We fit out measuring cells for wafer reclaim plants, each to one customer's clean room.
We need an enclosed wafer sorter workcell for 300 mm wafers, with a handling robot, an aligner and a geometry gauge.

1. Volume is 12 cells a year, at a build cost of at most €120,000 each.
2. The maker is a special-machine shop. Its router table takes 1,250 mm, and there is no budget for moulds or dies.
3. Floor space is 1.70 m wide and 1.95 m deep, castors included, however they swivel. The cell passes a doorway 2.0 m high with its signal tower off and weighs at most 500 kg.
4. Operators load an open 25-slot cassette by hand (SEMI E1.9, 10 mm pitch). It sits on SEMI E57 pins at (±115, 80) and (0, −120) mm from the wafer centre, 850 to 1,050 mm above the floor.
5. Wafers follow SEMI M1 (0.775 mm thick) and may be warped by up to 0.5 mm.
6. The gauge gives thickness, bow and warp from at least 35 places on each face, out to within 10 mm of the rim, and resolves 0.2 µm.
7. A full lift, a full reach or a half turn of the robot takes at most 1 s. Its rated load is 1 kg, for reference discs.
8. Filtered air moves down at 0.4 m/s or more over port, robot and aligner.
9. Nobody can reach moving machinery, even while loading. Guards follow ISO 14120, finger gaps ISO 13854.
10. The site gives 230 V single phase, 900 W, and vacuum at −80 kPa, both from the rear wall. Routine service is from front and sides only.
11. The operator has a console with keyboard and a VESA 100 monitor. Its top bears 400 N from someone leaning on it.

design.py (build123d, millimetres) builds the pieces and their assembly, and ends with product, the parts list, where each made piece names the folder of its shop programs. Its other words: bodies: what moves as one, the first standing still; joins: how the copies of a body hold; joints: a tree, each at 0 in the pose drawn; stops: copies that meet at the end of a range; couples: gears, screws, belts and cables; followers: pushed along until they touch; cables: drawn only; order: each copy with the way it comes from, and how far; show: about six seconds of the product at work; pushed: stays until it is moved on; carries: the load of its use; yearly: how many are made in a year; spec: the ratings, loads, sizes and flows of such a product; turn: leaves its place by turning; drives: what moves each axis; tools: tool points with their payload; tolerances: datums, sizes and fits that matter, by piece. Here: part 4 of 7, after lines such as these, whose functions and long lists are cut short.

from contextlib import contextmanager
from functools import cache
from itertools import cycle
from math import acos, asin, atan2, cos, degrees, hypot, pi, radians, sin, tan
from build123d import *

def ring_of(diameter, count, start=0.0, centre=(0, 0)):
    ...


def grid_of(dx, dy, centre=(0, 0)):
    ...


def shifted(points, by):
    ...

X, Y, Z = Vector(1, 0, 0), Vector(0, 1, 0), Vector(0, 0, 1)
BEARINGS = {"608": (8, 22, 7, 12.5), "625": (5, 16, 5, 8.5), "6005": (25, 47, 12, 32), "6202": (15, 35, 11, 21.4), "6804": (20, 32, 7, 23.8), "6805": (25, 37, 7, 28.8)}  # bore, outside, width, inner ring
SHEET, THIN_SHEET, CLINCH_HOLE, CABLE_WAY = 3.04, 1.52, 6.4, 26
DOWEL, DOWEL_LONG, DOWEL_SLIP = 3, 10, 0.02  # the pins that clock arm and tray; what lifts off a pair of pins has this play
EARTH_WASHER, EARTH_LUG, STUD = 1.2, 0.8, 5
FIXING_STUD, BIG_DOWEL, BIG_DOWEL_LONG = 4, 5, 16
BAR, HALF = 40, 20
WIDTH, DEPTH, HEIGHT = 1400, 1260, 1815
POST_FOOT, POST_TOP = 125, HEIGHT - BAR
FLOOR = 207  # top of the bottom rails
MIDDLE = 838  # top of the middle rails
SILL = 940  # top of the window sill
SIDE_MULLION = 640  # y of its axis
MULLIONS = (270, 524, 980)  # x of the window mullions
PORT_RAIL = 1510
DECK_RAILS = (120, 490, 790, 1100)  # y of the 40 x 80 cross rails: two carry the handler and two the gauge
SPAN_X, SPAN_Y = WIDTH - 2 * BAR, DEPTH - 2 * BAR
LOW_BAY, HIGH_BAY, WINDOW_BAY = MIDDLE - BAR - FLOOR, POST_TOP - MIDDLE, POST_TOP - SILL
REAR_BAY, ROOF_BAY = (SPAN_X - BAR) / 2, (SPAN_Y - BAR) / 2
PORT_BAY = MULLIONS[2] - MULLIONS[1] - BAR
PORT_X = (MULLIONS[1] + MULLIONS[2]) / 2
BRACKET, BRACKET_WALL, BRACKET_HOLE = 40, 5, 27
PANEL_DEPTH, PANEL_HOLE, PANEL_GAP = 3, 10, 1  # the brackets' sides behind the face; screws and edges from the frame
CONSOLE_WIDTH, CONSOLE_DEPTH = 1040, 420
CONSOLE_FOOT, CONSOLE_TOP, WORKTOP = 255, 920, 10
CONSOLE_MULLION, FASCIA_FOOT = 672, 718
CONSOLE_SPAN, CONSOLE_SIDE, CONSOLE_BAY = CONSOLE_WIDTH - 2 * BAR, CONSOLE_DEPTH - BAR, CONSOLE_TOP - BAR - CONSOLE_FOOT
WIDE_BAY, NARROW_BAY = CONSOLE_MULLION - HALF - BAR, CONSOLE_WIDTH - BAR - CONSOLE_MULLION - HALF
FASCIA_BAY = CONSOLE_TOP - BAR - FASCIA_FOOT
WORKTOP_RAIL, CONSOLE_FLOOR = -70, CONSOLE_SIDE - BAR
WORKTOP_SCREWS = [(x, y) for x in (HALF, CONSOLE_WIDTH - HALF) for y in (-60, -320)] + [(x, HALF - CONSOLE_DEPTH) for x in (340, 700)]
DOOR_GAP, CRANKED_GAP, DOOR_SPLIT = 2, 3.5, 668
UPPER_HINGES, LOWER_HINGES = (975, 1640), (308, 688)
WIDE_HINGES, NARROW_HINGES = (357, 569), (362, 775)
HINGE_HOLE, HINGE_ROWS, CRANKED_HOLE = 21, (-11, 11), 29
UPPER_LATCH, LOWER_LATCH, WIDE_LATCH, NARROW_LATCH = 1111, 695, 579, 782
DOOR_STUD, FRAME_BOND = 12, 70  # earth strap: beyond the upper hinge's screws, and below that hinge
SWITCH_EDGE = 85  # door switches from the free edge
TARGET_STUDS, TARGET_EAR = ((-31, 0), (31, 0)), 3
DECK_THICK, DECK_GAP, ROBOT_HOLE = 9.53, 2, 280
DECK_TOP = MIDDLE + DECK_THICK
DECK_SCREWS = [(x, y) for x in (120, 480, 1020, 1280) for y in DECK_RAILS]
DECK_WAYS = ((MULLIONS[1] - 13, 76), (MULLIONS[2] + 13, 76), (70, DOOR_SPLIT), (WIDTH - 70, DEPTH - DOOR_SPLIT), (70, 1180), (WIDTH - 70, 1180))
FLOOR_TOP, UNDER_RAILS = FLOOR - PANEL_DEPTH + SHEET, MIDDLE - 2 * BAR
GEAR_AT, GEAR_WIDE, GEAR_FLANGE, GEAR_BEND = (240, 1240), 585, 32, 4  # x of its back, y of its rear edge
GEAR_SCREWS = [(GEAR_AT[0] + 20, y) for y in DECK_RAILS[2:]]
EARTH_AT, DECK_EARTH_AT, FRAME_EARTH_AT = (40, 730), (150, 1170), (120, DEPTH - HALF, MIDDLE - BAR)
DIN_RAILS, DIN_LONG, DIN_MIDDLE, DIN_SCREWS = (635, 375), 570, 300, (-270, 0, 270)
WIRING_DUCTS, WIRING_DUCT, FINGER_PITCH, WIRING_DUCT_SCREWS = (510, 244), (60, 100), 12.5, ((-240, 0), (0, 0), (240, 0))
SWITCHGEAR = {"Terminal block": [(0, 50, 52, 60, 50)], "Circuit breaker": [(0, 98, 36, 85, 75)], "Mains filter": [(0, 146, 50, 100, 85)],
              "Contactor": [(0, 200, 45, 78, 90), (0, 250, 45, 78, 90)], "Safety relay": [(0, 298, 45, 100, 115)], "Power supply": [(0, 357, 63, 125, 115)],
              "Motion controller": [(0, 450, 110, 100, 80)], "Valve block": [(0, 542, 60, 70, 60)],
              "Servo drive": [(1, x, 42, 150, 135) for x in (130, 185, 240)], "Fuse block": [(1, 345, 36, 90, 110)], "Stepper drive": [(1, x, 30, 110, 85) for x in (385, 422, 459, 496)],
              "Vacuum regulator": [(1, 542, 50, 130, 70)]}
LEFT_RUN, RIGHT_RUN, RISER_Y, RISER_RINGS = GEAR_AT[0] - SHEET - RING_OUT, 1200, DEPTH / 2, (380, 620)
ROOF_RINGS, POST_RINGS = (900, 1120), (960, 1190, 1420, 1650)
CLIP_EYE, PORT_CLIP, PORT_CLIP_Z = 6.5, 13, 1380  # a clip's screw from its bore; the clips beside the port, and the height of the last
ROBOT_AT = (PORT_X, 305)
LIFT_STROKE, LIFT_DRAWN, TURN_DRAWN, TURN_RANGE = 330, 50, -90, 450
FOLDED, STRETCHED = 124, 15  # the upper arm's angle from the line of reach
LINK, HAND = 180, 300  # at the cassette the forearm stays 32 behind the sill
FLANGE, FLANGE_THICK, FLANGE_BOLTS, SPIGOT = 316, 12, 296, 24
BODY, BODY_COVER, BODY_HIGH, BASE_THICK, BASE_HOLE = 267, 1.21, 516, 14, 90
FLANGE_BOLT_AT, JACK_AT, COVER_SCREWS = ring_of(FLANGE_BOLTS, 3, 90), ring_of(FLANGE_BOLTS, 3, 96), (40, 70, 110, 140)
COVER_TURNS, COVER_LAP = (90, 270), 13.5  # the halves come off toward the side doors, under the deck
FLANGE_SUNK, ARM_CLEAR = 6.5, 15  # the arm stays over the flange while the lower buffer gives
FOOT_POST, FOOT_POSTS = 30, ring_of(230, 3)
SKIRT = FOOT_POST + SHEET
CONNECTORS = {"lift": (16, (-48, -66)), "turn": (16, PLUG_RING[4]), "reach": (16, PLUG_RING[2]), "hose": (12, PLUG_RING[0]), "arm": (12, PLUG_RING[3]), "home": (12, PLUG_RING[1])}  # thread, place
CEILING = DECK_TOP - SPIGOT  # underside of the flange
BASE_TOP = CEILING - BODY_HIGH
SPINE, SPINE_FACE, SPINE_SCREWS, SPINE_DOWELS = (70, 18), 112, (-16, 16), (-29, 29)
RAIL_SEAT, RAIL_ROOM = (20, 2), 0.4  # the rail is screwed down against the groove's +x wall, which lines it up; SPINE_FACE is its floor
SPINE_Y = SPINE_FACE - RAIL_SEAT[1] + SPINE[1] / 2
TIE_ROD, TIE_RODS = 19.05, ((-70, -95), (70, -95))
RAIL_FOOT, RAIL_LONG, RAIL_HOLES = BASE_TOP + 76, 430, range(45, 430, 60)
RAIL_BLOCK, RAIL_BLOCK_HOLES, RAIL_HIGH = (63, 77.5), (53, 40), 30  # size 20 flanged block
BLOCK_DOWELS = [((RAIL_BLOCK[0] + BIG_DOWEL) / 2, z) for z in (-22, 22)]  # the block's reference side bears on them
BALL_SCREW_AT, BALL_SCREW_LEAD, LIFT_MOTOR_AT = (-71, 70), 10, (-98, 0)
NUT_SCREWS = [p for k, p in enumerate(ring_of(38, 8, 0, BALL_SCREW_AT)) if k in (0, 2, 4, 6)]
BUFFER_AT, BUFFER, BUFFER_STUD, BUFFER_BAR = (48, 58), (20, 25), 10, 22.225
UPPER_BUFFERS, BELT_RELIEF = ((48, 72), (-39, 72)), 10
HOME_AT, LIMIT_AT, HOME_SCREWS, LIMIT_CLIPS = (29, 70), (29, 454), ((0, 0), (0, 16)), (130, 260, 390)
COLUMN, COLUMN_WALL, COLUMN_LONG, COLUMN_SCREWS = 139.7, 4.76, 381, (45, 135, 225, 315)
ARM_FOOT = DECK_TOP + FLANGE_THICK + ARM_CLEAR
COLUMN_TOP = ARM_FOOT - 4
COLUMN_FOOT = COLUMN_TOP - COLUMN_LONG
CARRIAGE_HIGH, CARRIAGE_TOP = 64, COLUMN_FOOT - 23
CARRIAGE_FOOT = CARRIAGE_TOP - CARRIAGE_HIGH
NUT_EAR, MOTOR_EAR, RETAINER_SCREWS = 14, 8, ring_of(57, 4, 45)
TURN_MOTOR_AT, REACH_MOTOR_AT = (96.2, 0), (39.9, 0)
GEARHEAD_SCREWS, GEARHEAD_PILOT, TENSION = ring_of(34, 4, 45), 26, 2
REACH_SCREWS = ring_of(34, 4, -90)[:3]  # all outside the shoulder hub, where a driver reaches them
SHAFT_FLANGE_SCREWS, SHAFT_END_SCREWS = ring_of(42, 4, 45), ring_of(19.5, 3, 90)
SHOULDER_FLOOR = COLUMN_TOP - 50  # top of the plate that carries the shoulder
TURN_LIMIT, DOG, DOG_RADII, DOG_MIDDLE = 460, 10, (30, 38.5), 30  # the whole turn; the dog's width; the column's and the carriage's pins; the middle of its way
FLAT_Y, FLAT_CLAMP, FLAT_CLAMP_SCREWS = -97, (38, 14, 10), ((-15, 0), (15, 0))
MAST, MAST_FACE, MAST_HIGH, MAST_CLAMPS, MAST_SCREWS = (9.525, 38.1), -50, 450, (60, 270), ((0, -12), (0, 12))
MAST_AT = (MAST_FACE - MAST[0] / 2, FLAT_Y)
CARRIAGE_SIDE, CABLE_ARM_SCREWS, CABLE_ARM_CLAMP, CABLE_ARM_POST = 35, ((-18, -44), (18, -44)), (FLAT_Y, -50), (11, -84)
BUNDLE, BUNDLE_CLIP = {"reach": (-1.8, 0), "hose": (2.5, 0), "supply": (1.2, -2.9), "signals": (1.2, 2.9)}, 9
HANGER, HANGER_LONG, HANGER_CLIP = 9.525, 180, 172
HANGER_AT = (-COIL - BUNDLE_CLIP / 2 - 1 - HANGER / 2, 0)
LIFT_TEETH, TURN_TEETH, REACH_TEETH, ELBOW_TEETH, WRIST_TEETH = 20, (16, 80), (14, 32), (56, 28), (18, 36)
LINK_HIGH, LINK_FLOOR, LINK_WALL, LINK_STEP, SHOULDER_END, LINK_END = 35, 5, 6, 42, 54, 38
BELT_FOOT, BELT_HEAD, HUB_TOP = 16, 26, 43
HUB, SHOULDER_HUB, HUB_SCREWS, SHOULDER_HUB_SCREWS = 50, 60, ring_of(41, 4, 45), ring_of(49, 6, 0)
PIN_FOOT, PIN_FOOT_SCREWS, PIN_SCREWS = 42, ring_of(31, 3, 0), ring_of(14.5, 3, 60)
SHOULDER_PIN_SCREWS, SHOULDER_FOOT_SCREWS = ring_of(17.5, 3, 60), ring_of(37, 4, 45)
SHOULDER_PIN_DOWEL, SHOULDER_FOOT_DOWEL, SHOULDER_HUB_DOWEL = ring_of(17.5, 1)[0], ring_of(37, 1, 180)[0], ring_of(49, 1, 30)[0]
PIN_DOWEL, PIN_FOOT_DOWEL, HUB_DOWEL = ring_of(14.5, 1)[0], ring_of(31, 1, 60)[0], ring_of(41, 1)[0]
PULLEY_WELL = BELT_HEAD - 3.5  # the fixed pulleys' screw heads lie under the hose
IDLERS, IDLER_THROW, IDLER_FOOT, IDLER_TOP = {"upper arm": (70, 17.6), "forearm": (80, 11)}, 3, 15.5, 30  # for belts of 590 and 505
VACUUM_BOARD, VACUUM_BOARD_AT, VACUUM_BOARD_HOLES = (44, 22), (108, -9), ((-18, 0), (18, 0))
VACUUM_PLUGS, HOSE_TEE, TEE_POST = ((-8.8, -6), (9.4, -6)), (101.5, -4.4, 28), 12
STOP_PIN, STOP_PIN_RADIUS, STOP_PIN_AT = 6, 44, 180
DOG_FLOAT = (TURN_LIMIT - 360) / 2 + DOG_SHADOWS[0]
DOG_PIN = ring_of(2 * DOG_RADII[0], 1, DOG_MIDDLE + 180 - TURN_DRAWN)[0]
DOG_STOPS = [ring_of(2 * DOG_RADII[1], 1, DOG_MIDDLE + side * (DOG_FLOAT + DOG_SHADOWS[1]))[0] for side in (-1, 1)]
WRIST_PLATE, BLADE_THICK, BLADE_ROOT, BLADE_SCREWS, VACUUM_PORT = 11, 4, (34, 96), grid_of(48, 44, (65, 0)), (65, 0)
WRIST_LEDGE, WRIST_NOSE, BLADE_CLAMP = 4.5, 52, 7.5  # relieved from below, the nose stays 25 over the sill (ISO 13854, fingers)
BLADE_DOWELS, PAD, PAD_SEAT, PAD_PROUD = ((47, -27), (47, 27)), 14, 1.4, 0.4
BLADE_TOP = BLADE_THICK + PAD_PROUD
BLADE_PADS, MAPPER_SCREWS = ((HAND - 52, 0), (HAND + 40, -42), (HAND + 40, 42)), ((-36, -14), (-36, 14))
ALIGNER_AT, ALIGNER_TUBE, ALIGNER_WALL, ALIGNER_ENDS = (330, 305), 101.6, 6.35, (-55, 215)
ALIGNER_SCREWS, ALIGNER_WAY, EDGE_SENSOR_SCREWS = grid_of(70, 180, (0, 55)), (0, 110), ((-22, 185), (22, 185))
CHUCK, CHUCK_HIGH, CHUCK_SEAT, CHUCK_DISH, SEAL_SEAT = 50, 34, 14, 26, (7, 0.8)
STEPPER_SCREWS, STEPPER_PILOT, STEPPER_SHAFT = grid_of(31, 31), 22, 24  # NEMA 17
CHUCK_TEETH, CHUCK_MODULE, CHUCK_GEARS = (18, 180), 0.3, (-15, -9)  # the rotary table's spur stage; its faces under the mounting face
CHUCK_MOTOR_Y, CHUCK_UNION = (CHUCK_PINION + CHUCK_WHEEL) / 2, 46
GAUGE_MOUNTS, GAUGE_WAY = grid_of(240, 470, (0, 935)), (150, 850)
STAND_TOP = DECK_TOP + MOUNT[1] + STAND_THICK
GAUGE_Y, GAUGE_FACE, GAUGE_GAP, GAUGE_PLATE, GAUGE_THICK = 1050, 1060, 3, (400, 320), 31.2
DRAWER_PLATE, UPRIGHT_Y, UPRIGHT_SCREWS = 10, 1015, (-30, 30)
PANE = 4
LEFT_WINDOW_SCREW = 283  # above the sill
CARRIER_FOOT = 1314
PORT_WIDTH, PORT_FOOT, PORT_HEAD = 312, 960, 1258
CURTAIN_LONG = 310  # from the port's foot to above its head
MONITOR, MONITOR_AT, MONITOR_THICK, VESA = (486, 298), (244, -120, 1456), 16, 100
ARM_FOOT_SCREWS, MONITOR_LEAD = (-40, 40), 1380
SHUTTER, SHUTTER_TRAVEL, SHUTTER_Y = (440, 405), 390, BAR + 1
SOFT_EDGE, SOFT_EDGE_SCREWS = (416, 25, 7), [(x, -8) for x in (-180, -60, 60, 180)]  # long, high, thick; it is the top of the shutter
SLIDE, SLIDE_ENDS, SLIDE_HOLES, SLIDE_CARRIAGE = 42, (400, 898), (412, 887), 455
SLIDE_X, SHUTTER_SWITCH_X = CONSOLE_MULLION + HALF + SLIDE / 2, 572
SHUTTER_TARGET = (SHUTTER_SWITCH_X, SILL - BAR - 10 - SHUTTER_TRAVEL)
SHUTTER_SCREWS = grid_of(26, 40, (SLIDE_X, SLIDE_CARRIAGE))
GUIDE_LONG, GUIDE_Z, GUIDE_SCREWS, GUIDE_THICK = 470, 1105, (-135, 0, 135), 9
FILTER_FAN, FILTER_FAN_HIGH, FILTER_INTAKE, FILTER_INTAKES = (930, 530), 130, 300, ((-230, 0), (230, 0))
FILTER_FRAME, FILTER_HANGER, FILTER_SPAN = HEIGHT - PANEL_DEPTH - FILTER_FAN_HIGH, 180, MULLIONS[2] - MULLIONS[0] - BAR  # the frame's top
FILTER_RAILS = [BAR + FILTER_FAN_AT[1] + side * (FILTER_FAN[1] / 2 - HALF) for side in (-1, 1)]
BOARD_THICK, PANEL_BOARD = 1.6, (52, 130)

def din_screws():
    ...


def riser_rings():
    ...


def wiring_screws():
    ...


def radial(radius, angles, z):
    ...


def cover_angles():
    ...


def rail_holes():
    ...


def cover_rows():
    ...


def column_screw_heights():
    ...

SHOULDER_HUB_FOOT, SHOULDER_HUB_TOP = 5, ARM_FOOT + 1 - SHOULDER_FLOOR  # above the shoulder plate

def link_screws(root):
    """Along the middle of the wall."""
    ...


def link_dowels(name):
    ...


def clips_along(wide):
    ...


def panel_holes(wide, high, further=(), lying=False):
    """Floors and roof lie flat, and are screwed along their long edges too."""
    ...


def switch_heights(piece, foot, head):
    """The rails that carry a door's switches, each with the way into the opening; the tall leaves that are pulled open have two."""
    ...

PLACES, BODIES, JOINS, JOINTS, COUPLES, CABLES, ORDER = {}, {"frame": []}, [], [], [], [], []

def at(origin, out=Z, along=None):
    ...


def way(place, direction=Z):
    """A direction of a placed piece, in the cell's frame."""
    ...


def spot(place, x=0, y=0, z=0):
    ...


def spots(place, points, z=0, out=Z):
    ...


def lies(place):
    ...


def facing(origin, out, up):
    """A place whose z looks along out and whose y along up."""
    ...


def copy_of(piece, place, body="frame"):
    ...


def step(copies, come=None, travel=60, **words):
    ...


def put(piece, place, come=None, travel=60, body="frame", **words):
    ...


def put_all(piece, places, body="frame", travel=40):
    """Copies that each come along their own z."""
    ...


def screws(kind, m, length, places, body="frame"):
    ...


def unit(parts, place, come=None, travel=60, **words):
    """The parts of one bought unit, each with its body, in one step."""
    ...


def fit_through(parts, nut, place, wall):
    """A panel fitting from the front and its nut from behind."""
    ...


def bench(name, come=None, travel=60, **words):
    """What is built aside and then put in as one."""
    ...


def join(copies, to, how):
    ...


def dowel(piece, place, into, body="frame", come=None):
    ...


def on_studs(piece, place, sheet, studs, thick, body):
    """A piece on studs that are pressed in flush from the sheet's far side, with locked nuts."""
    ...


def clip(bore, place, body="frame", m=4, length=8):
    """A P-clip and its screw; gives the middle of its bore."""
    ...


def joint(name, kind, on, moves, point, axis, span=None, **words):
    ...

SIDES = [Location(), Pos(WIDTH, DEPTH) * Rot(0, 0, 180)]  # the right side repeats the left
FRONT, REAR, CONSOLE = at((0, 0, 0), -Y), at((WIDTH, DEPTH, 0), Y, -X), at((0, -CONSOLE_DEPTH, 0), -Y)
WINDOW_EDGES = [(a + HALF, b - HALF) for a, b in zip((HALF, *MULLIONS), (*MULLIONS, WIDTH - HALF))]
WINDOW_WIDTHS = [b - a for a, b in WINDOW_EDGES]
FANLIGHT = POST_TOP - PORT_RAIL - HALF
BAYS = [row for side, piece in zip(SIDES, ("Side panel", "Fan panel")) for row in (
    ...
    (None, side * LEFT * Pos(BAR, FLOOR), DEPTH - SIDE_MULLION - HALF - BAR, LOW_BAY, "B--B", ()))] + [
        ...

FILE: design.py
    ("Rear panel", REAR * Pos(2 * BAR + REAR_BAY, MIDDLE), REAR_BAY, HIGH_BAY, "bbbb", ()),
    ("Front panel", FRONT * Pos(CONSOLE_WIDTH, FLOOR), WIDTH - BAR - CONSOLE_WIDTH, SILL - BAR - FLOOR, "BBBB", ()),
    (None, FRONT * Pos(BAR, FLOOR), CONSOLE_SPAN, SILL - BAR - FLOOR, "B--B", ()),
    (None, FRONT * Pos(BAR, FLOOR), WIDE_BAY, SILL - BAR - FLOOR, "-BB-", ()),
    ("First window", FRONT * Pos(WINDOW_EDGES[0][0], SILL), WINDOW_WIDTHS[0], WINDOW_BAY, "BBBb", (LEFT_WINDOW_SCREW,)),
    ("Second window", FRONT * Pos(WINDOW_EDGES[1][0], SILL), WINDOW_WIDTHS[1], WINDOW_BAY, "bBBb", (LEFT_WINDOW_SCREW,)),
    ("Port window", FRONT * Pos(WINDOW_EDGES[2][0], PORT_RAIL + HALF), PORT_BAY, FANLIGHT, "BBBb", ()),
    ("Fourth window", FRONT * Pos(WINDOW_EDGES[3][0], SILL), WINDOW_WIDTHS[3], WINDOW_BAY, "BBBb", (WINDOW_BAY / 2,)),
    ("Port plate", FRONT * Pos(WINDOW_EDGES[2][0], SILL), PORT_BAY, CARRIER_FOOT - SILL, "bbbb", ()),
    ("Touch panel carrier", FRONT * Pos(WINDOW_EDGES[2][0], CARRIER_FOOT), PORT_BAY, PORT_RAIL - HALF - CARRIER_FOOT, "bbbb", ()),
    ("Console side panel", at((0, 0, CONSOLE_FOOT), -X, -Y), CONSOLE_SIDE, CONSOLE_BAY, "BBBB", ()),
    ("Console side panel", at((CONSOLE_WIDTH, -CONSOLE_SIDE, CONSOLE_FOOT), X, Y), CONSOLE_SIDE, CONSOLE_BAY, "BBBB", ()),
    ("Fascia", CONSOLE * Pos(BAR, FASCIA_FOOT), WIDE_BAY, FASCIA_BAY, "BBBB", ()),
    (None, CONSOLE * Pos(BAR, CONSOLE_FOOT), WIDE_BAY, FASCIA_FOOT - BAR - CONSOLE_FOOT, "BB--", ()),
    (None, CONSOLE * Pos(CONSOLE_MULLION + HALF, CONSOLE_FOOT), NARROW_BAY, CONSOLE_BAY, "-BB-", ()),
    (None, at((CONSOLE_MULLION + HALF, -CONSOLE_SIDE, CONSOLE_FOOT), X, Y), CONSOLE_SIDE, CONSOLE_BAY, "--BB", ()),
    *[(None, Pos(x, -CONSOLE_SIDE, CONSOLE_TOP), wide, CONSOLE_SIDE + WORKTOP_RAIL - HALF, "--BB", ()) for x, wide in ((BAR, WIDE_BAY), (CONSOLE_MULLION + HALF, NARROW_BAY))],
    ("Console floor", Pos(BAR, -CONSOLE_SIDE, CONSOLE_FOOT), CONSOLE_SPAN, CONSOLE_FLOOR, "bbBB", ()),
    ("Filter roof panel", Pos(BAR, BAR, HEIGHT), SPAN_X, ROOF_BAY, "bbBB", ()),
    ("Roof panel", Pos(BAR, 2 * BAR + ROOF_BAY, HEIGHT), SPAN_X, ROOF_BAY, "BBbb", ()),
    *[(None, at((x + HALF, BAR, FILTER_FRAME - BAR - BRACKET), X, Y), ROOF_BAY, BRACKET, "--BB", ()) for x in MULLIONS[::2]],
    (None, at((MULLIONS[0] + HALF, BAR + ROOF_BAY, POST_TOP - BRACKET), -Y), FILTER_SPAN, BRACKET, "--BB", ()),
    (None, Pos(MULLIONS[0] + HALF, FILTER_RAILS[0] + HALF, FILTER_FRAME), FILTER_SPAN, FILTER_FAN[1] - 2 * BAR, "BBBB", ()),
    ("Front floor", at((BAR, BAR + ROOF_BAY, FLOOR - BAR), -Z), SPAN_X, ROOF_BAY, "BBbb", ()),  # level with the rails' undersides, which leaves room for the handler's plugs
    ("Rear floor", Pos(BAR, 2 * BAR + ROOF_BAY, FLOOR), SPAN_X, ROOF_BAY, "bbbb", ()),
    *[(None, Pos(BAR, y + dy, MIDDLE), SPAN_X, BRACKET, corners, ()) for y in DECK_RAILS for dy, corners in ((HALF, "BB--"), (-HALF - BRACKET, "--BB"))]]

# Door, place of its hinge edge (x toward the latch, z outward), width of its opening, foot, head, latch height, hinge heights
DOORS = [row for side, tag in zip(SIDES, ("left", "right")) for row in (
    ("Upper keeper door", f"{tag} keeper door", side * at((0, DEPTH - BAR, 0), -X, -Y), DEPTH - BAR - DOOR_SPLIT, MIDDLE, POST_TOP, None, UPPER_HINGES),
    ("Upper latch door", f"{tag} upper door", side * at((0, BAR, 0), -X, Y), DOOR_SPLIT - BAR, MIDDLE, POST_TOP, UPPER_LATCH, UPPER_HINGES),
    ("Lower door", f"{tag} lower door", side * at((0, DEPTH - BAR, 0), -X, -Y), DEPTH - BAR - SIDE_MULLION - HALF, FLOOR, MIDDLE - BAR, LOWER_LATCH, LOWER_HINGES))] + [
    ("Wide console door", "wide door", at((BAR, -CONSOLE_DEPTH, 0), -Y, X), WIDE_BAY, CONSOLE_FOOT, FASCIA_FOOT - BAR, WIDE_LATCH, WIDE_HINGES),
    ("Narrow console door", "narrow door", at((CONSOLE_WIDTH - BAR, -CONSOLE_DEPTH, 0), -Y, -X), NARROW_BAY, CONSOLE_FOOT, CONSOLE_TOP - BAR, NARROW_LATCH, NARROW_HINGES)]

# What is slid into the slots before a bar goes up: (piece, place), with z out of the slot and x along it
FITTINGS, BRACKETS, ERECTED, SWITCHES, BONDS = [], [], [], {}, {}
for piece, place, wide, high, corners, further in BAYS:
    for mark, (x, y), turn in zip(corners, ((0, 0), (wide, 0), (wide, high), (0, high)), (0, 90, 180, 270)):
        if mark == "B":
            BRACKETS.append(place * Pos(x, y, -HALF) * Rot(0, 0, turn))
        if mark == "b":
            FITTINGS.append(("Panel block", place * at((x, y + (-PANEL_HOLE if y else PANEL_HOLE), -HALF), -X if x else X)))
    FITTINGS += [("Panel block", place * at((x, y, -HALF), -X if x else X)) for y in further for x in (0, wide)]
    if piece and lies(place):
        FITTINGS += [("Panel block", place * at((x, y, -HALF), -Y if y else Y)) for x in clips_along(wide) for y in (0, high)]
BRACKET_LEGS = (at((BRACKET_HOLE, 0, 0), Y), at((0, BRACKET_HOLE, 0), X))
FITTINGS += [("Slot nut M8", bracket * leg) for bracket in BRACKETS for leg in BRACKET_LEGS]
for piece, name, place, wide, foot, head, latch, hinges in DOORS:
    out, along = way(place), way(place, X)
    SWITCHES[name] = [at(place.position + along * (wide - SWITCH_EDGE) - out * HALF + Z * z, Z * inward, along) for z, inward in switch_heights(piece, foot, head)]
    FITTINGS += [("Door switch", switch) for switch in SWITCHES[name]]
    BONDS[name] = place.position - out * HALF + Z * (hinges[1] - FRAME_BOND)
    FITTINGS.append(("Slot nut M5", at(BONDS[name], along, Z)))
    if "console" in piece:
        FITTINGS += [("Slot nut M5", at(place.position - out * HALF + Z * (z + row), along, Z)) for z in hinges for row in HINGE_ROWS]
    else:
        FITTINGS += [("Flat slot nut M5", at(place.position - along * HALF + Z * (z + row), out, Z)) for z in hinges for row in HINGE_ROWS]
FITTINGS += [("Flat slot nut M5", at((MULLIONS[1], 0, MONITOR_AT[2] + dz), -Y, Z)) for dz in ARM_FOOT_SCREWS]
FITTINGS.append(("Slot nut M5", at(FRAME_EARTH_AT, -Z)))
FITTINGS += [("Slot nut M5", at((x, y, CONSOLE_TOP), Z, Y if y > -CONSOLE_SIDE else X)) for x, y in WORKTOP_SCREWS]
FITTINGS += [("Slot nut M5", at((x, y, MIDDLE))) for x, y in DECK_SCREWS]
FITTINGS += [("Slot nut M5", at((x, y, UNDER_RAILS), -Z)) for x, y in GEAR_SCREWS]
FITTINGS += [("Light curtain", at((x, HALF, PORT_FOOT + CURTAIN_LONG / 2), out, Z)) for x, out in zip(WINDOW_EDGES[2], (X, -X))]
FITTINGS += [("Slot nut M5", at((CONSOLE_MULLION + HALF, HALF, z), X, Z)) for z in SLIDE_HOLES]
FITTINGS += [("Slot nut M5", at((x, BAR, GUIDE_Z + z), Y, Z)) for x in MULLIONS[1:] for z in GUIDE_SCREWS]
FITTINGS.append(("Shutter switch", at((SHUTTER_SWITCH_X, HALF, SILL - BAR), -Z)))
FITTINGS += [("Slot nut M5", at((x, BAR, PORT_CLIP_Z), Y, Z)) for x in MULLIONS[1:]]
FITTINGS += [("Cable ring", at((x, y, z), out)) for y, z, out, row in (
    (DECK_RAILS[0], UNDER_RAILS, -Z, (380, 640, 900)), (DECK_RAILS[1], UNDER_RAILS, -Z, (380, 600, 820, 1080)),
    (RISER_Y, FLOOR, Z, (330, 490, 650, 860)), (WORKTOP_RAIL, CONSOLE_TOP - BAR, -Z, (378, 525))) for x in row]
FITTINGS += [("Cable ring", at((BAR, HALF, z), X, Z)) for z in (400, 620)]
FITTINGS += [("Cross cable ring", at((x, y, UNDER_RAILS), -Z)) for x, rails in ((LEFT_RUN, DECK_RAILS[:2]), (PORT_X + GAUGE_WAY[0], DECK_RAILS[2:3]), (RIGHT_RUN, DECK_RAILS[2:])) for y in rails]
FITTINGS += [("Small cable ring", at((x, y, POST_TOP), -Z, Y)) for x in (HALF, WIDTH - HALF) for y in ROOF_RINGS]
FITTINGS += [("Small cable ring", at((x, DEPTH - HALF, z), out, Z)) for x, out in ((BAR, X), (WIDTH - BAR, -X)) for z in POST_RINGS]


def erect(piece, start, axis, length, closed, also=None, come=None, travel=120, room=30):
    """Puts a bar up with its nuts and clips, then screws on every bracket that now has both its bars."""
    start = Vector(start)
    if also is not None and axis.cross(closed).dot(also) < 0:
        closed = also

    def holds(place):
        cells = [place.position - way(place) * HALF - start - closed * BAR * k for k in range(2 if piece == "Deck rail" else 1)]
        return any(0 < away.dot(axis) < length and (away - axis * away.dot(axis)).length < 1 for away in cells)

    mine = [(fitting, place) for fitting, place in FITTINGS if holds(place)]
    with bench(f"{piece.lower()} {len(PLACES.get(piece, [])) + 1}", come if come is not None else closed, travel):
        bar = put(piece, at(start, axis, closed))
        for fitting, place in sorted(mine, key=lambda item: item[1].position.dot(axis)) if mine else ():
            name = copy_of(fitting, place)
            if "nut" not in fitting:
                join(name, bar, "clamp")
        if mine:
            step(BODIES["frame"][-len(mine):], axis, length + 200)
    ERECTED.append(holds)
    for bracket in [b for b in BRACKETS if all(any(test(b * leg) for test in ERECTED) for leg in BRACKET_LEGS)]:
        BRACKETS.remove(bracket)
        put("Angle bracket", bracket, way(bracket, X + Y).normalized(), room)
        put_all("Button screw M8x16", [bracket * leg * Pos(0, 0, BRACKET_WALL) for leg in BRACKET_LEGS], travel=55)
    return bar


def panels(*names):
    """Screws panels into their bays, and gives the last one's name and place."""
    for piece, place, wide, high, _, further in BAYS:
        if piece in names:
            place = place * Pos(0, 0, -PANEL_DEPTH)
            name = put(piece, place, way(place), 40)
            screws("Button", 5, 10, spots(place, panel_holes(wide, high, further, lies(place)), PANE if "window" in piece else SHEET))
    return name, place


def bay_of(piece):
    """The place of a panel's inner face, and its screws on the outer one."""
    _, place, wide, high, _, further = next(row for row in BAYS if row[0] == piece)
    place = place * Pos(0, 0, -PANEL_DEPTH)
    return place, spots(place, panel_holes(wide, high, further, lies(place)), SHEET)


def floor_with_nuts(piece, points):
    """Screws a floor in, with clinch nuts under it at these places in the cell."""
    place, heads = bay_of(piece)
    with bench(piece.lower(), Z, 40):
        sheet = put(piece, place)
        join(put_all("Clinch nut M5", spots(Location(), points, place.position.Z, -Z)), sheet, "press")
    screws("Button", 5, 10, heads)


# 1. Posts, castors, bottom and middle rails
POSTS = []
for piece, x, y, a, b, swivel in (("Console side post", HALF, HALF, -X, -Y, 10), ("Door post", HALF, DEPTH - HALF, -X, Y, 35), ("Door post", WIDTH - HALF, HALF, X, -Y, 0), ("Rear post", WIDTH - HALF, DEPTH - HALF, X, Y, 0)):
    POSTS.append(erect(piece, (x, y, POST_FOOT), Z, POST_TOP - POST_FOOT, a, b))
    unit(["Castor body", "Castor swivel", "Castor pad", "Castor thumbwheel", "Castor wheel"], Pos(x, y) * Rot(0, 0, swivel), -Z, 30)
for x, out in ((HALF, -X), (WIDTH - HALF, X)):
    erect("Side rail", (x, BAR, FLOOR - HALF), Y, SPAN_Y, out, -Z, out)
    erect("Middle rail", (x, BAR, MIDDLE - HALF), Y, SPAN_Y, out)
    erect("Lower mullion", (x, SIDE_MULLION if x == HALF else DEPTH - SIDE_MULLION, FLOOR), Z, LOW_BAY, out)
for y, out in ((HALF, -Y), (DEPTH - HALF, Y)):
    erect("Long rail", (BAR, y, FLOOR - HALF), X, SPAN_X, out, -Z, out)
erect("Cross rail", (BAR, DEPTH - HALF, MIDDLE - HALF), X, SPAN_X, Y)
erect("Lower mullion", (WIDTH / 2, DEPTH - HALF, FLOOR), Z, LOW_BAY, Y)
erect("Cross rail", (BAR, DEPTH / 2, FLOOR - HALF), X, SPAN_X, -Z, come=-Z)
SILL_RAIL = erect("Cross rail", (BAR, HALF, SILL - HALF), X, SPAN_X, -Y)
for x in (CONSOLE_WIDTH - HALF, CONSOLE_MULLION):
    erect("Console upright", (x, HALF, FLOOR), Z, SILL - BAR - FLOOR, Y, come=-Y, room=18)
panels("Front floor")
floor_with_nuts("Rear floor", GEAR_SCREWS)

# 2. Electrical plate, deck and shutter
GEAR = at((*GEAR_AT, 0), -X, -Y)


def earth_point(place, last="Earth screw", body="frame"):
    """The serrated washer bites through paint and anodising; gives the end of the lug."""
    for piece, z in (("Earth lock washer", 0), ("Earth lug", EARTH_WASHER), (last, EARTH_WASHER + EARTH_LUG)):
        put(piece, place * Pos(0, 0, z), way(place), 20, body)
    return Vector(spot(place, 0, 18, EARTH_WASHER + 2.6))


def earth_stud(sheet, point, inward, toward, body="frame"):
    """Pressed in flush from outside, and painted over."""
    place = facing(point, inward, toward)
    dowel("Earth stud", place, sheet, body, -inward)
    return earth_point(place * Pos(0, 0, SHEET), "Nut M5", body)


FRAME_EARTH = earth_point(at(FRAME_EARTH_AT, -Z, Y))
with bench("electrical plate", X, 40):
    put("Gear plate", GEAR)
    put_all("DIN rail", spots(GEAR, [(DIN_MIDDLE, z) for z in DIN_RAILS], SHEET))
    screws("Button", 5, 10, spots(GEAR, din_screws(), SHEET + 1))
    PLATE_EARTH = earth_point(GEAR * Pos(*EARTH_AT, SHEET) * Rot(0, 0, 180))
    put_all("Nut M5", spots(GEAR, din_screws() + [EARTH_AT], 0, -Z))
    for piece, rows in SWITCHGEAR.items():
        for rail, x, *_ in rows:
            join(put(piece, GEAR * Pos(x, DIN_RAILS[rail], SHEET), path=[[0, 0, 3.2], [-40, 0, 0]]), f"DIN rail-{rail + 1}", "clamp")
    for piece, z in zip(("Upper wiring duct", "Lower wiring duct"), WIRING_DUCTS):
        put(piece, GEAR * Pos(DIN_MIDDLE, z, SHEET), -X, 140)
    put_all("Plate cable ring", [place * Rot(0, 0, 90) for place in spots(GEAR, riser_rings(), SHEET)])
    screws("Button", 4, 8, spots(GEAR, wiring_screws(), 0, -Z))
screws("Button", 5, 10, spots(Location(), GEAR_SCREWS, FLOOR_TOP + SHEET))
for y in DECK_RAILS:
    erect("Deck rail", (BAR, y, MIDDLE - HALF), X, SPAN_X, -Z, come=Z)
screws("Button", 5, 10, spots(Location(), GEAR_SCREWS, UNDER_RAILS - SHEET, -Z))
GAUGE = Pos(PORT_X, 0, 0)
with bench("deck", Z, 1000):
    deck = put("Deck", Pos(0, 0, MIDDLE))
    bushes = spots(Pos(0, 0, DECK_TOP), DECK_WAYS) + spots(GAUGE, [GAUGE_WAY], DECK_TOP) + spots(Pos(*ALIGNER_AT), [(0, 0), ALIGNER_WAY], MIDDLE, -Z)
    join(put_all("Cable bush", bushes), deck, "press")
    DECK_EARTH = earth_point(at((*DECK_EARTH_AT, MIDDLE), -Z, Y))
    put_all("Gauge mount", spots(GAUGE, GAUGE_MOUNTS, DECK_TOP))
    screws("Cap", 8, 16, spots(GAUGE, GAUGE_MOUNTS, MIDDLE, -Z))
screws("Button", 5, 20, spots(Pos(0, 0, DECK_TOP), DECK_SCREWS))
SHUTTER_DRIVE = unit({"Shutter slide": "frame", "Shutter carriage": "shutter"}, Pos(SLIDE_X, 0), -Y)
screws("Cap", 5, 50, [at((SLIDE_X + SLIDE / 2, HALF, z), X) for z in SLIDE_HOLES])
SHUTTER_AT = at((0, SHUTTER_Y + SHEET, 0), -Y)
with bench("shutter", path=[[0, 0, 370], [0, 8, 0], [0, 0, 200]]):
    shutter = put("Shutter", SHUTTER_AT, body="shutter")
    target = at((SHUTTER_TARGET[0], SHUTTER_Y + SHEET, SHUTTER_TARGET[1]), Y)
    on_studs("Door switch target", target, shutter, spots(target, TARGET_STUDS, 0, -Z), TARGET_EAR, "shutter")
    place = SHUTTER_AT * Pos(PORT_X, SILL - SOFT_EDGE[1])
    put("Shutter edge", place, Y, 20, "shutter")
    screws("Button", 3, 6, spots(place, SOFT_EDGE_SCREWS, -3, -Z), "shutter")
screws("Button", 4, 8, spots(SHUTTER_AT, SHUTTER_SCREWS, 0, -Z), "shutter")
joint("shutter", "slide", "frame", "shutter", (SLIDE_X, 24, SLIDE_CARRIAGE), Z, [0, SHUTTER_TRAVEL])

# 3. The handler, built on the bench from the spine out; its screws go in with thread lock
# The belts are closed rings. Each is laid in before the pulley that would shut it out; hooking one over a pinion's flange the order calls wound
# Each inner spacer is lapped until its pair of bearings has no play; it is drawn as long as the outer one
ROBOT = Pos(*ROBOT_AT)
LIFTED = ROBOT * Pos(0, 0, LIFT_DRAWN)
TURNED = LIFTED * Rot(0, 0, TURN_DRAWN)
UPPER_ARM = TURNED * Pos(0, 0, ARM_FOOT) * Rot(0, 0, FOLDED)
FOREARM = UPPER_ARM * Pos(LINK, 0, LINK_STEP) * Rot(0, 0, -2 * FOLDED)
WRIST = FOREARM * Pos(LINK, 0, LINK_STEP) * Rot(0, 0, FOLDED)
BLADE = WRIST * Pos(0, 0, WRIST_PLATE)
BASE, CARRIAGE, SHOULDER = ROBOT * Pos(0, 0, BASE_TOP), LIFTED * Pos(0, 0, CARRIAGE_TOP), TURNED * Pos(0, 0, SHOULDER_FLOOR)


def bearing(size, place, inner, outer, come=Z, travel=70):
    return unit({f"Inner ring {size}": inner, f"Outer ring {size}": outer}, place, come, travel)


def pinion(piece, place, bore, body, come=Z):
    """A stock pulley, driven by its key and held by its set screw on the shaft's flat."""
    with bench(f"{body} pulley", come, 30):
        name = put(piece, place, body=body)
        screws("Set", 3, 4, [place * at((bore / 2 - 0.5 + 4, 0, 6), X)], body)
    return name


def pivot(size, place, foot, top, pin_body, hub, hub_body, spacers):
    """Hub, two bearings and their spacers, set down on a pin."""
    width = BEARINGS[size][2]
    name = put(hub, place, Z, 70, hub_body)
    bearing(size, place * Pos(0, 0, foot), pin_body, hub_body)
    put(f"{spacers} inner spacer", place * Pos(0, 0, foot + width), Z, 70, pin_body)
    put(f"{spacers} outer spacer", place * Pos(0, 0, foot + width), Z, 70, hub_body)
    bearing(size, place * Pos(0, 0, top - width), pin_body, hub_body)
    return name


def link(name, place, next_body, hub_screw, hub_points, fixed, fixed_place, fixed_screws, fixed_dowel, fixed_body, hub, root, carrier, post):
    """A link on the hub carrier, its fixed pulley on the pin post, with the pivot at its end, its belt, idler and cover; gives the belt's couple and that pivot's hub and pin."""
    title, tip, (at_root, at_tip) = name.capitalize(), place * Pos(LINK, 0), link_dowels(name)
    dowel("Arm dowel", place * Pos(*at_root, LINK_FLOOR - DOWEL_LONG), carrier, name)
    with bench(name, Z, 40):
        dowel("Arm dowel", place * Pos(*at_tip, 0.5), put(title, place, body=name), name)
        pin = put("Pivot pin", tip, Z, 50, name)
        screws("Countersunk", 4, 12, spots(tip, PIN_FOOT_SCREWS, 0, -Z), name)
    screws("Cap", hub_screw, 12 if hub_screw == 4 else 10, spots(place, hub_points, LINK_FLOOR), name)
    dowel("Arm dowel", fixed_place * Pos(*fixed_dowel), post, fixed_body)
    wheel = put(fixed, fixed_place, Z, 50, fixed_body)
    screws("Cap", 3, 25, spots(fixed_place, fixed_screws, PULLEY_WELL), fixed_body)
    join(put(fixed.replace("pulley", "liner"), fixed_place * Pos(0, 0, PULLEY_WELL), Z, 100, fixed_body), wheel, "press")
    belt = put(f"{title} belt", place * Pos(0, 0, BELT_FOOT + 0.5), Z, 40, name)
    driven = pivot("6804", tip * Rot(0, 0, -2 * FOLDED if name == "upper arm" else FOLDED), BELT_FOOT + 1.5, HUB_TOP, name, hub, next_body, "Pivot")
    idler = place * Pos(*IDLERS[name])
    with bench(f"{name} idler", Z, 40):
        eccentric = put("Idler eccentric", idler, body=name)
        join(bearing("6202", idler * Pos(0, 0, IDLER_FOOT), name, f"{name} idler")[0], eccentric, "press")
    screws("Cap", 4, 30, spots(idler, [(IDLER_THROW, 0)], IDLER_TOP), name)
    joint(f"{name} idler", "hinge", name, f"{name} idler", spot(idler, z=21), Z)
    if name == "upper arm":
        board = place * Pos(*VACUUM_BOARD_AT, LINK_FLOOR)
        put_all("Board spacer", spots(board, VACUUM_BOARD_HOLES), name)
        put("Vacuum board", board * Pos(0, 0, 3), Z, 40, name)
        screws("Button", 3, 8, spots(board, VACUUM_BOARD_HOLES[1:], 3 + BOARD_THICK), name)
        put_all("Tee post", spots(board, VACUUM_BOARD_HOLES[:1], 3 + BOARD_THICK), name)
        put("Hose tee", place * Pos(*HOSE_TEE), Z, 30, name)
        screws("Button", 3, 6, spots(board, VACUUM_BOARD_HOLES[:1], 5 + BOARD_THICK + TEE_POST), name)
    put(f"{title} cover", place * Pos(0, 0, LINK_HIGH), Z, 30, name)
    screws("Button", 3, 6, spots(place, link_screws(root), LINK_HIGH + THIN_SHEET), name)
    return {"between": [driven, wheel], "belt": belt}, driven, pin

with bench("handler", Z, 640):
    SPINE_AT = BASE * at((0, SPINE_FACE - RAIL_SEAT[1], 0), -Y)
    put("Spine", SPINE_AT)
    put("Lift rail", ROBOT * Pos(0, SPINE_FACE, RAIL_FOOT), -Y)
    screws("Cap", 5, 20, [ROBOT * at((0, SPINE_FACE - 9, z), -Y) for z in rail_holes()])
    put("Lift block", CARRIAGE * Pos(0, SPINE_FACE, -CARRIAGE_HIGH / 2), Z, RAIL_LONG, "carriage")
    HOME, LIMIT = spots(SPINE_AT, (HOME_AT, LIMIT_AT))
    for piece, place in (("Home sensor", HOME), ("Limit sensor", LIMIT)):
        put(piece, place, -Y)
        screws("Cap", 3, 16, spots(place, HOME_SCREWS, 8.5))
    SPINE_CLIPS = [clip(3, BASE * facing((SPINE[0] / 2, SPINE_Y, z), X, -Y)) for z in LIMIT_CLIPS]
    with bench("carriage", -Y, 60):
        carriage = put("Carriage", CARRIAGE, body="carriage")
        for place in spots(CARRIAGE, DOG_STOPS, -8.8):
            dowel("Stop pin", place, carriage, "carriage")
        for x, z in BLOCK_DOWELS:
            dowel("Spine dowel", CARRIAGE * at((x, SPINE_FACE - RAIL_HIGH - 10, z - CARRIAGE_HIGH / 2), Y), carriage, "carriage")
        CABLE_ARM = CARRIAGE * at((CARRIAGE_SIDE, 0, 0), X)
        put("Cable arm", CABLE_ARM, X, 20, "carriage")
        screws("Button", 4, 10, spots(CABLE_ARM, CABLE_ARM_SCREWS, SHEET), "carriage")
        MOVING_CLAMP = CABLE_ARM * Pos(*CABLE_ARM_CLAMP, SHEET)
        put("Flat cable clamp", MOVING_CLAMP, X, 20, "carriage")
        screws("Cap", 3, 16, spots(MOVING_CLAMP, FLAT_CLAMP_SCREWS, FLAT_CLAMP[2]), "carriage")
        put_all("Nut M3", spots(MOVING_CLAMP, FLAT_CLAMP_SCREWS, -SHEET, -Z), "carriage")
        bearing("6005", CARRIAGE * Pos(0, 0, -14), "column", "carriage", -Z)
        put("Turn inner spacer", CARRIAGE * Pos(0, 0, 12 - CARRIAGE_HIGH), -Z, 70, "column")
        put("Turn outer spacer", CARRIAGE * Pos(0, 0, 12 - CARRIAGE_HIGH), -Z, 70, "carriage")
        bearing("6005", CARRIAGE * Pos(0, 0, -CARRIAGE_HIGH), "column", "carriage", -Z)
        put("Bearing retainer", CARRIAGE * Pos(0, 0, -CARRIAGE_HIGH), -Z, 30, "carriage")
        screws("Cap", 4, 12, spots(CARRIAGE, RETAINER_SCREWS, -CARRIAGE_HIGH - 5, -Z), "carriage")
        put_all("Buffer", spots(CARRIAGE, UPPER_BUFFERS), "carriage")
        motor = CARRIAGE * Pos(*TURN_MOTOR_AT, -MOTOR_EAR)
        TURN_MOTOR = unit({"Turn motor": "carriage", "Turn motor shaft": "turn motor"}, motor, -Z)
        screws("Button", 4, 16, spots(motor, GEARHEAD_SCREWS, MOTOR_EAR), "carriage")
        turn_pinion = pinion("Turn pinion", motor * Pos(0, 0, MOTOR_EAR + 3.5), 10, "turn motor")
    screws("Cap", 5, 20, [CARRIAGE * at((x, SPINE_FACE - RAIL_HIGH + 10, z - CARRIAGE_HIGH / 2), Y) for x, z in grid_of(*RAIL_BLOCK_HOLES)], "carriage")
    BALL_SCREW = [copy_of("Ball screw", BASE * Pos(*BALL_SCREW_AT), "ball screw"), copy_of("Ball nut", CARRIAGE * Pos(*BALL_SCREW_AT, -NUT_EAR), "carriage")]
    step(BALL_SCREW, -Z, 360)
    with bench("robot base", -Z, 140):
        base = put("Robot base", BASE)
        _, sleeve = unit({"Screw support": "frame", "Screw support sleeve": "ball screw"}, BASE * Pos(*BALL_SCREW_AT), Z)
        screws("Cap", 4, 20, spots(BASE, ring_of(44, 4, 45, BALL_SCREW_AT), 10))
        motor = BASE * at((*LIFT_MOTOR_AT, 0), -Z)
        LIFT_MOTOR = unit({"Lift motor": "frame", "Lift motor shaft": "lift motor"}, motor, Z)
        put_all("Washer M4", spots(BASE, ring_of(70, 4, 45, LIFT_MOTOR_AT), 8), travel=130)
        screws("Cap", 4, 20, spots(BASE, ring_of(70, 4, 45, LIFT_MOTOR_AT), 8.8))
        put("Buffer post", BASE * Pos(*BUFFER_AT), Z)
        screws("Cap", 6, 25, spots(BASE, [BUFFER_AT], -BASE_THICK, -Z))
        join(put_all("Spine dowel", spots(BASE, [(x, SPINE_Y) for x in SPINE_DOWELS], -BIG_DOWEL_LONG / 2)), base, "press")
        put_all("Buffer", spots(ROBOT, [BUFFER_AT], CARRIAGE_FOOT - BUFFER[1] - 3))
    join(sleeve, BALL_SCREW[0], "press")
    with bench("cable mast", -Y, 60):
        put("Cable mast", BASE * Pos(*MAST_AT))
        for place in [BASE * at((MAST_FACE, FLAT_Y, z), X) for z in MAST_CLAMPS]:
            put("Flat cable clamp", place, X, 20)
            screws("Cap", 3, 16, spots(place, FLAT_CLAMP_SCREWS, FLAT_CLAMP[2]))
    screws("Button", 4, 25, spots(BASE, shifted(MAST_SCREWS, MAST_AT), -BASE_THICK, -Z))
    put_all("Tie rod", spots(BASE, TIE_RODS))
    screws("Cap", 6, 25, spots(BASE, [*TIE_RODS, *[(x, SPINE_Y) for x in SPINE_SCREWS]], -BASE_THICK, -Z))
    lift_pinion = pinion("Lift motor pulley", motor * Pos(0, 0, 19), 14, "lift motor", -Z)
    put("Parallel key", BASE * Pos(*BALL_SCREW_AT) * at((-3.2, 0, -25), -X, Z), -X, 6, "ball screw")
    screw_pulley = pinion("Ball screw pulley", BASE * at((*BALL_SCREW_AT, -19), -Z), 10, "ball screw", -Z)
    run = Vector(*BALL_SCREW_AT) - Vector(*LIFT_MOTOR_AT)
    lift_belt = put("Lift belt", BASE * at((*LIFT_MOTOR_AT, -20), -Z, run), in_place="wound")
    put_all("Foot post", spots(BASE, FOOT_POSTS, -BASE_THICK, -Z))
    FOOT = BASE * Pos(0, 0, -BASE_THICK - SKIRT)
    with bench("connector plate", -Z, 40):
        put("Connector plate", FOOT)
        for name, (thread, point) in CONNECTORS.items():
            piece = "Hose bulkhead" if name == "hose" else {16: "Motor connector", 12: "Signal connector"}[thread]
            fit_through([piece], f"Panel nut M{thread}", FOOT * at((*point, 0), -Z), SHEET)
    screws("Button", 4, 10, spots(FOOT, FOOT_POSTS, 0, -Z))
    dog = put("Stop dog", CARRIAGE * Rot(0, 0, DOG_MIDDLE), Z, 30, "stop dog")
    turn_belt = put("Turn belt", CARRIAGE * Pos(0, 0, 4.5), body="carriage", in_place="wound")
    top = ROBOT * Pos(0, 0, DECK_TOP)
    with bench("robot flange", Z, 40):
        flange = put("Robot flange", top)
        inner, outer = bearing("608", ROBOT * Pos(*BALL_SCREW_AT, CEILING), "ball screw", "frame", -Z)
        join([outer, *put_all("Spine dowel", spots(ROBOT, [(x, SPINE_Y) for x in SPINE_DOWELS], CEILING + BIG_DOWEL_LONG / 2, -Z))], flange, "press")
        screws("Set", 6, 12, spots(top, JACK_AT, FLANGE_THICK))
    join(inner, BALL_SCREW[0], "press")  # a push fit that lets the screw's end float
    screws("Cap", 6, 40, spots(top, [*TIE_RODS, *[(x, SPINE_Y) for x in SPINE_SCREWS]], FLANGE_THICK - 7))

    with bench("column", Z, 460):
        foot = TURNED * Pos(0, 0, COLUMN_FOOT)
        turn_pulley = put("Turn pulley", foot, body="column")
        dog_pin = dowel("Stop pin", TURNED * Pos(*DOG_PIN, CARRIAGE_TOP + 0.5), turn_pulley, "column", -Z)
        shaft = put("Turn shaft", TURNED * Pos(0, 0, CARRIAGE_TOP), Z, 100, "column")
        join(put("Turn liner", TURNED * Pos(0, 0, CARRIAGE_TOP + 20), Z, 100, "column"), shaft, "press")
        screws("Cap", 4, 16, spots(foot, SHAFT_FLANGE_SCREWS, -3), "column")
        put("Column", foot, Z, 30, "column")
        with bench("shoulder", Z, 200):
            dowel("Arm dowel", SHOULDER * Pos(*SHOULDER_FOOT_DOWEL, 4 - DOWEL_LONG), put("Shoulder plate", SHOULDER, body="column"), "column")
            shoulder_pin = put("Shoulder pin", SHOULDER, Z, 20, "column")
            screws("Countersunk", 3, 12, spots(SHOULDER, SHOULDER_FOOT_SCREWS, 4), "column")
            hanger = SHOULDER * Pos(*HANGER_AT, -8)
            put("Coil hanger", hanger, -Z, 20, "column")
            screws("Cap", 4, 16, spots(SHOULDER, [HANGER_AT]), "column")
            clip(BUNDLE_CLIP, hanger * facing((HANGER / 2, 0, -HANGER_CLIP), X, -Z), "column")
            motor = SHOULDER * Pos(*REACH_MOTOR_AT, -8)
            REACH_MOTOR = unit({"Reach motor": "column", "Reach motor shaft": "reach motor"}, motor, -Z)
            screws("Button", 4, 16, spots(motor, REACH_SCREWS, 8), "column")  # tightened once the belt is taut
            reach_pinion = pinion("Reach pinion", motor * Pos(0, 0, 8 + SHOULDER_HUB_FOOT), 10, "reach motor")
            reach_belt = put("Reach belt", SHOULDER * Pos(0, 0, SHOULDER_HUB_FOOT + 1), body="column", in_place="wound")
            shoulder_hub = pivot("6805", SHOULDER * Rot(0, 0, FOLDED), SHOULDER_HUB_FOOT + 1.5, SHOULDER_HUB_TOP, "column", "Shoulder hub", "upper arm", "Shoulder")
        with bench("column cap", Z, 30):
            cap = put("Column cap", TURNED * Pos(0, 0, COLUMN_TOP), body="column")
            join(put("Stop pin", TURNED * Pos(*ring_of(2 * STOP_PIN_RADIUS, 1, STOP_PIN_AT)[0], COLUMN_TOP - 5.5), Z, 20, "column"), cap, "press")
        screws("Countersunk", 4, 12, [TURNED * plane.location for z in column_screw_heights() for plane in radial(COLUMN / 2, COLUMN_SCREWS, z)], "column")
    clamp = TURNED * Pos(0, 0, CARRIAGE_FOOT)
    put("Shaft clamp", clamp, -Z, 30, "column")
    screws("Cap", 3, 12, spots(clamp, SHAFT_END_SCREWS, -6, -Z), "column")
    # The ball nut has no pilot: it finds the screw's line with the carriage run to the top, and is tightened there
    for place in spots(CARRIAGE, NUT_SCREWS, -NUT_EAR - 10, -Z):
        put("Cap screw M5x20", place, body="carriage", path=[[0, 0, -70], [-100, 100, 0]])
    post = CABLE_ARM * at((*CABLE_ARM_POST, 0), -Z)
    with bench("shaft clip", -X, 12):
        put("Foot post", post, body="carriage")
        SHAFT_CLIP = clip(BUNDLE_CLIP, facing(spot(post, z=FOOT_POST), -X, -Y), "carriage")
    put("Nut M4", CABLE_ARM * Pos(*CABLE_ARM_POST, SHEET), X, 10, "carriage")

    elbow, hub, pin = link("upper arm", UPPER_ARM, "forearm", 4, SHOULDER_HUB_SCREWS, "Shoulder pulley", TURNED * Pos(0, 0, ARM_FOOT), SHOULDER_PIN_SCREWS, SHOULDER_PIN_DOWEL, "column",
                           "Elbow hub", SHOULDER_END, shoulder_hub, shoulder_pin)
    wrist, hub, _ = link("forearm", FOREARM, "hand", 3, HUB_SCREWS, "Elbow pulley", UPPER_ARM * Pos(LINK, 0, LINK_STEP), PIN_SCREWS, PIN_DOWEL, "upper arm", "Wrist hub", LINK_END, hub, pin)
    place = FOREARM * Pos(LINK, 0, LINK_STEP)
    cap = put("Wrist cap", place, Z, 20, "forearm")
    screws("Cap", 3, 12, spots(place, PIN_SCREWS, 10), "forearm")
    join(put("Wrist liner", place * Pos(0, 0, 10), Z, 60, "forearm"), cap, "press")
    dowel("Arm dowel", WRIST * Pos(*HUB_DOWEL, LINK_FLOOR - DOWEL_LONG), hub, "hand")
    wrist_plate = put("Wrist plate", WRIST, Z, 30, "hand")
    for place in spots(BLADE, BLADE_DOWELS, BLADE_THICK - 0.5 - DOWEL_LONG):
        dowel("Arm dowel", place, wrist_plate, "hand")
    screws("Cap", 3, 16, spots(WRIST, HUB_SCREWS, WRIST_PLATE), "hand")
    with bench("blade", Z, 20):
        blade = put("Blade", BLADE, body="hand")
        join(put("Channel strip", BLADE, -Z, 10, "hand"), blade, "glue")
        pads = put_all("Blade pad", spots(BLADE, BLADE_PADS, BLADE_THICK - PAD_SEAT), "hand")
        join(pads, blade, "glue")
    clamp = BLADE * Pos(0, 0, BLADE_THICK)
    put("Port seal", clamp * Pos(*VACUUM_PORT, 0.4), Z, 10, "hand")
    put("Blade clamp", clamp, Z, 20, "hand")
    screws("Cap", 3, 16, spots(clamp, BLADE_SCREWS, BLADE_CLAMP), "hand")
    put("Hose fitting", clamp * Pos(*VACUUM_PORT, BLADE_CLAMP), Z, 20, "hand")
    MAPPER_AT = WRIST * Pos(0, 0, WRIST_LEDGE)
    put("Mapping sensor", MAPPER_AT, Z, 30, "hand")
    screws("Cap", 3, 20, spots(MAPPER_AT, MAPPER_SCREWS, 15.5), "hand")
    for turn, out in zip(COVER_TURNS, (-X, X)):
        put("Body cover", FOOT * Rot(0, 0, turn), out, 160)
    screws("Button", 4, 8, [FOOT * plane.location for z in cover_rows() for plane in radial(BODY / 2 + BODY_COVER, cover_angles(), z)])
put_all("Cap screw M6x16", spots(top, FLANGE_BOLT_AT, FLANGE_THICK - FLANGE_SUNK), travel=30)
wafer = put("Wafer", BLADE * Pos(HAND, 0, BLADE_TOP), Z, 20, "hand")
JOINS += [[wafer, pad, "rests"] for pad in pads]  # the vacuum holds it too

joint("lift", "slide", "frame", "carriage", spot(CARRIAGE, 0, SPINE_FACE - 10, -CARRIAGE_HIGH / 2), Z, [-LIFT_DRAWN, LIFT_STROKE - LIFT_DRAWN])
joint("turn", "hinge", "carriage", "column", spot(CARRIAGE, z=-CARRIAGE_HIGH / 2), Z, [-TURN_RANGE / 2, TURN_RANGE / 2])
joint("shoulder", "hinge", "column", "upper arm", spot(SHOULDER, z=30), Z, [STRETCHED - FOLDED, 0])
joint("elbow", "hinge", "upper arm", "forearm", spot(UPPER_ARM, LINK, 0, 30), Z, [0, 2 * (FOLDED - STRETCHED)])
joint("wrist", "hinge", "forearm", "hand", spot(FOREARM, LINK, 0, 30), Z, [STRETCHED - FOLDED, 0])
joint("ball screw", "hinge", "frame", "ball screw", spot(BASE, *BALL_SCREW_AT), Z)
joint("lift motor", "hinge", "frame", "lift motor", spot(BASE, *LIFT_MOTOR_AT), Z)
joint("turn motor", "hinge", "carriage", "turn motor", spot(CARRIAGE, *TURN_MOTOR_AT), Z)
joint("reach motor", "hinge", "column", "reach motor", spot(SHOULDER, *REACH_MOTOR_AT), Z)
joint("stop dog", "hinge", "carriage", "stop dog", spot(CARRIAGE, z=SHEET / 2), Z, [-round(DOG_FLOAT, 2), round(DOG_FLOAT, 2)])
COUPLES += [
    {"follows": "ball screw", "drive": "lift", "ratio": -360 / BALL_SCREW_LEAD, "between": BALL_SCREW, "unit": True},
    {"follows": "lift motor", "drive": "ball screw", "between": [lift_pinion, screw_pulley], "belt": lift_belt},
    {"follows": "turn motor", "drive": "turn", "between": [turn_pinion, turn_pulley], "belt": turn_belt},
    {"follows": "reach motor", "drive": "shoulder", "between": [reach_pinion, shoulder_hub], "belt": reach_belt},
    # Each arm belt runs round a pulley that stands still on the link before, so the next link turns the other way
    {"follows": "elbow", "drive": "shoulder", "ratio": -ELBOW_TEETH[0] / ELBOW_TEETH[1], **elbow},
    {"follows": "wrist", "drive": "elbow", "ratio": -WRIST_TEETH[0] / WRIST_TEETH[1], **wrist},
]

# 4. Aligner
ALIGNER = Pos(*ALIGNER_AT, DECK_TOP)
with bench("aligner", Z, 200):
    tube = put("Aligner body", ALIGNER)
    motor = ALIGNER * Pos(0, 0, ALIGNER_TUBE - ALIGNER_WALL)
    CHUCK_MOTOR = [copy_of("Chuck motor", motor), copy_of("Chuck motor pinion", motor * Pos(0, CHUCK_MOTOR_Y), "chuck motor"), copy_of("Chuck motor shaft", motor, "chuck")]
    step(CHUCK_MOTOR, path=[[0, 0, -STEPPER_SHAFT - 1], [0, -130, 0]])
    screws("Button", 3, 10, spots(motor, STEPPER_SCREWS, ALIGNER_WALL))
    CHUCK_AT = motor * Pos(0, 0, STEPPER_SHAFT - CHUCK_SEAT)
    put("Chuck seal", CHUCK_AT * Pos(0, 0, CHUCK_SEAT + SEAL_SEAT[1] / 2), Z, 20, "chuck")
    put("Chuck", CHUCK_AT, Z, 30, "chuck")
    screws("Set", 4, 8, [CHUCK_AT * at((11.5, 0, 7), X)], "chuck")
    put("Edge sensor", ALIGNER * Pos(0, 0, ALIGNER_TUBE), Z)
    screws("Cap", 4, 12, spots(ALIGNER, EDGE_SENSOR_SCREWS, ALIGNER_TUBE + 5))
    join(put_all("Tube cap", [ALIGNER * at((0, y, ALIGNER_TUBE / 2), out) for y, out in zip(ALIGNER_ENDS, (-Y, Y))]), tube, "press")
put_all("Cap screw M5x16", spots(ALIGNER, ALIGNER_SCREWS, -DECK_THICK, -Z), travel=90)
joint("chuck", "hinge", "frame", "chuck", motor.position, Z)
joint("chuck motor", "hinge", "frame", "chuck motor", spot(motor, y=CHUCK_MOTOR_Y, z=CHUCK_GEARS[0] - 15), Z)
COUPLES.append({"follows": "chuck motor", "drive": "chuck", "ratio": -CHUCK_TEETH[1] / CHUCK_TEETH[0], "between": CHUCK_MOTOR[1:]})

# 5. Gauge
STAND_AT, HEAD = GAUGE * Pos(0, 0, STAND_TOP), GAUGE * Pos(0, GAUGE_Y, GAUGE_FACE)
UPRIGHT = GAUGE * at((0, UPRIGHT_Y, 0), -Y)
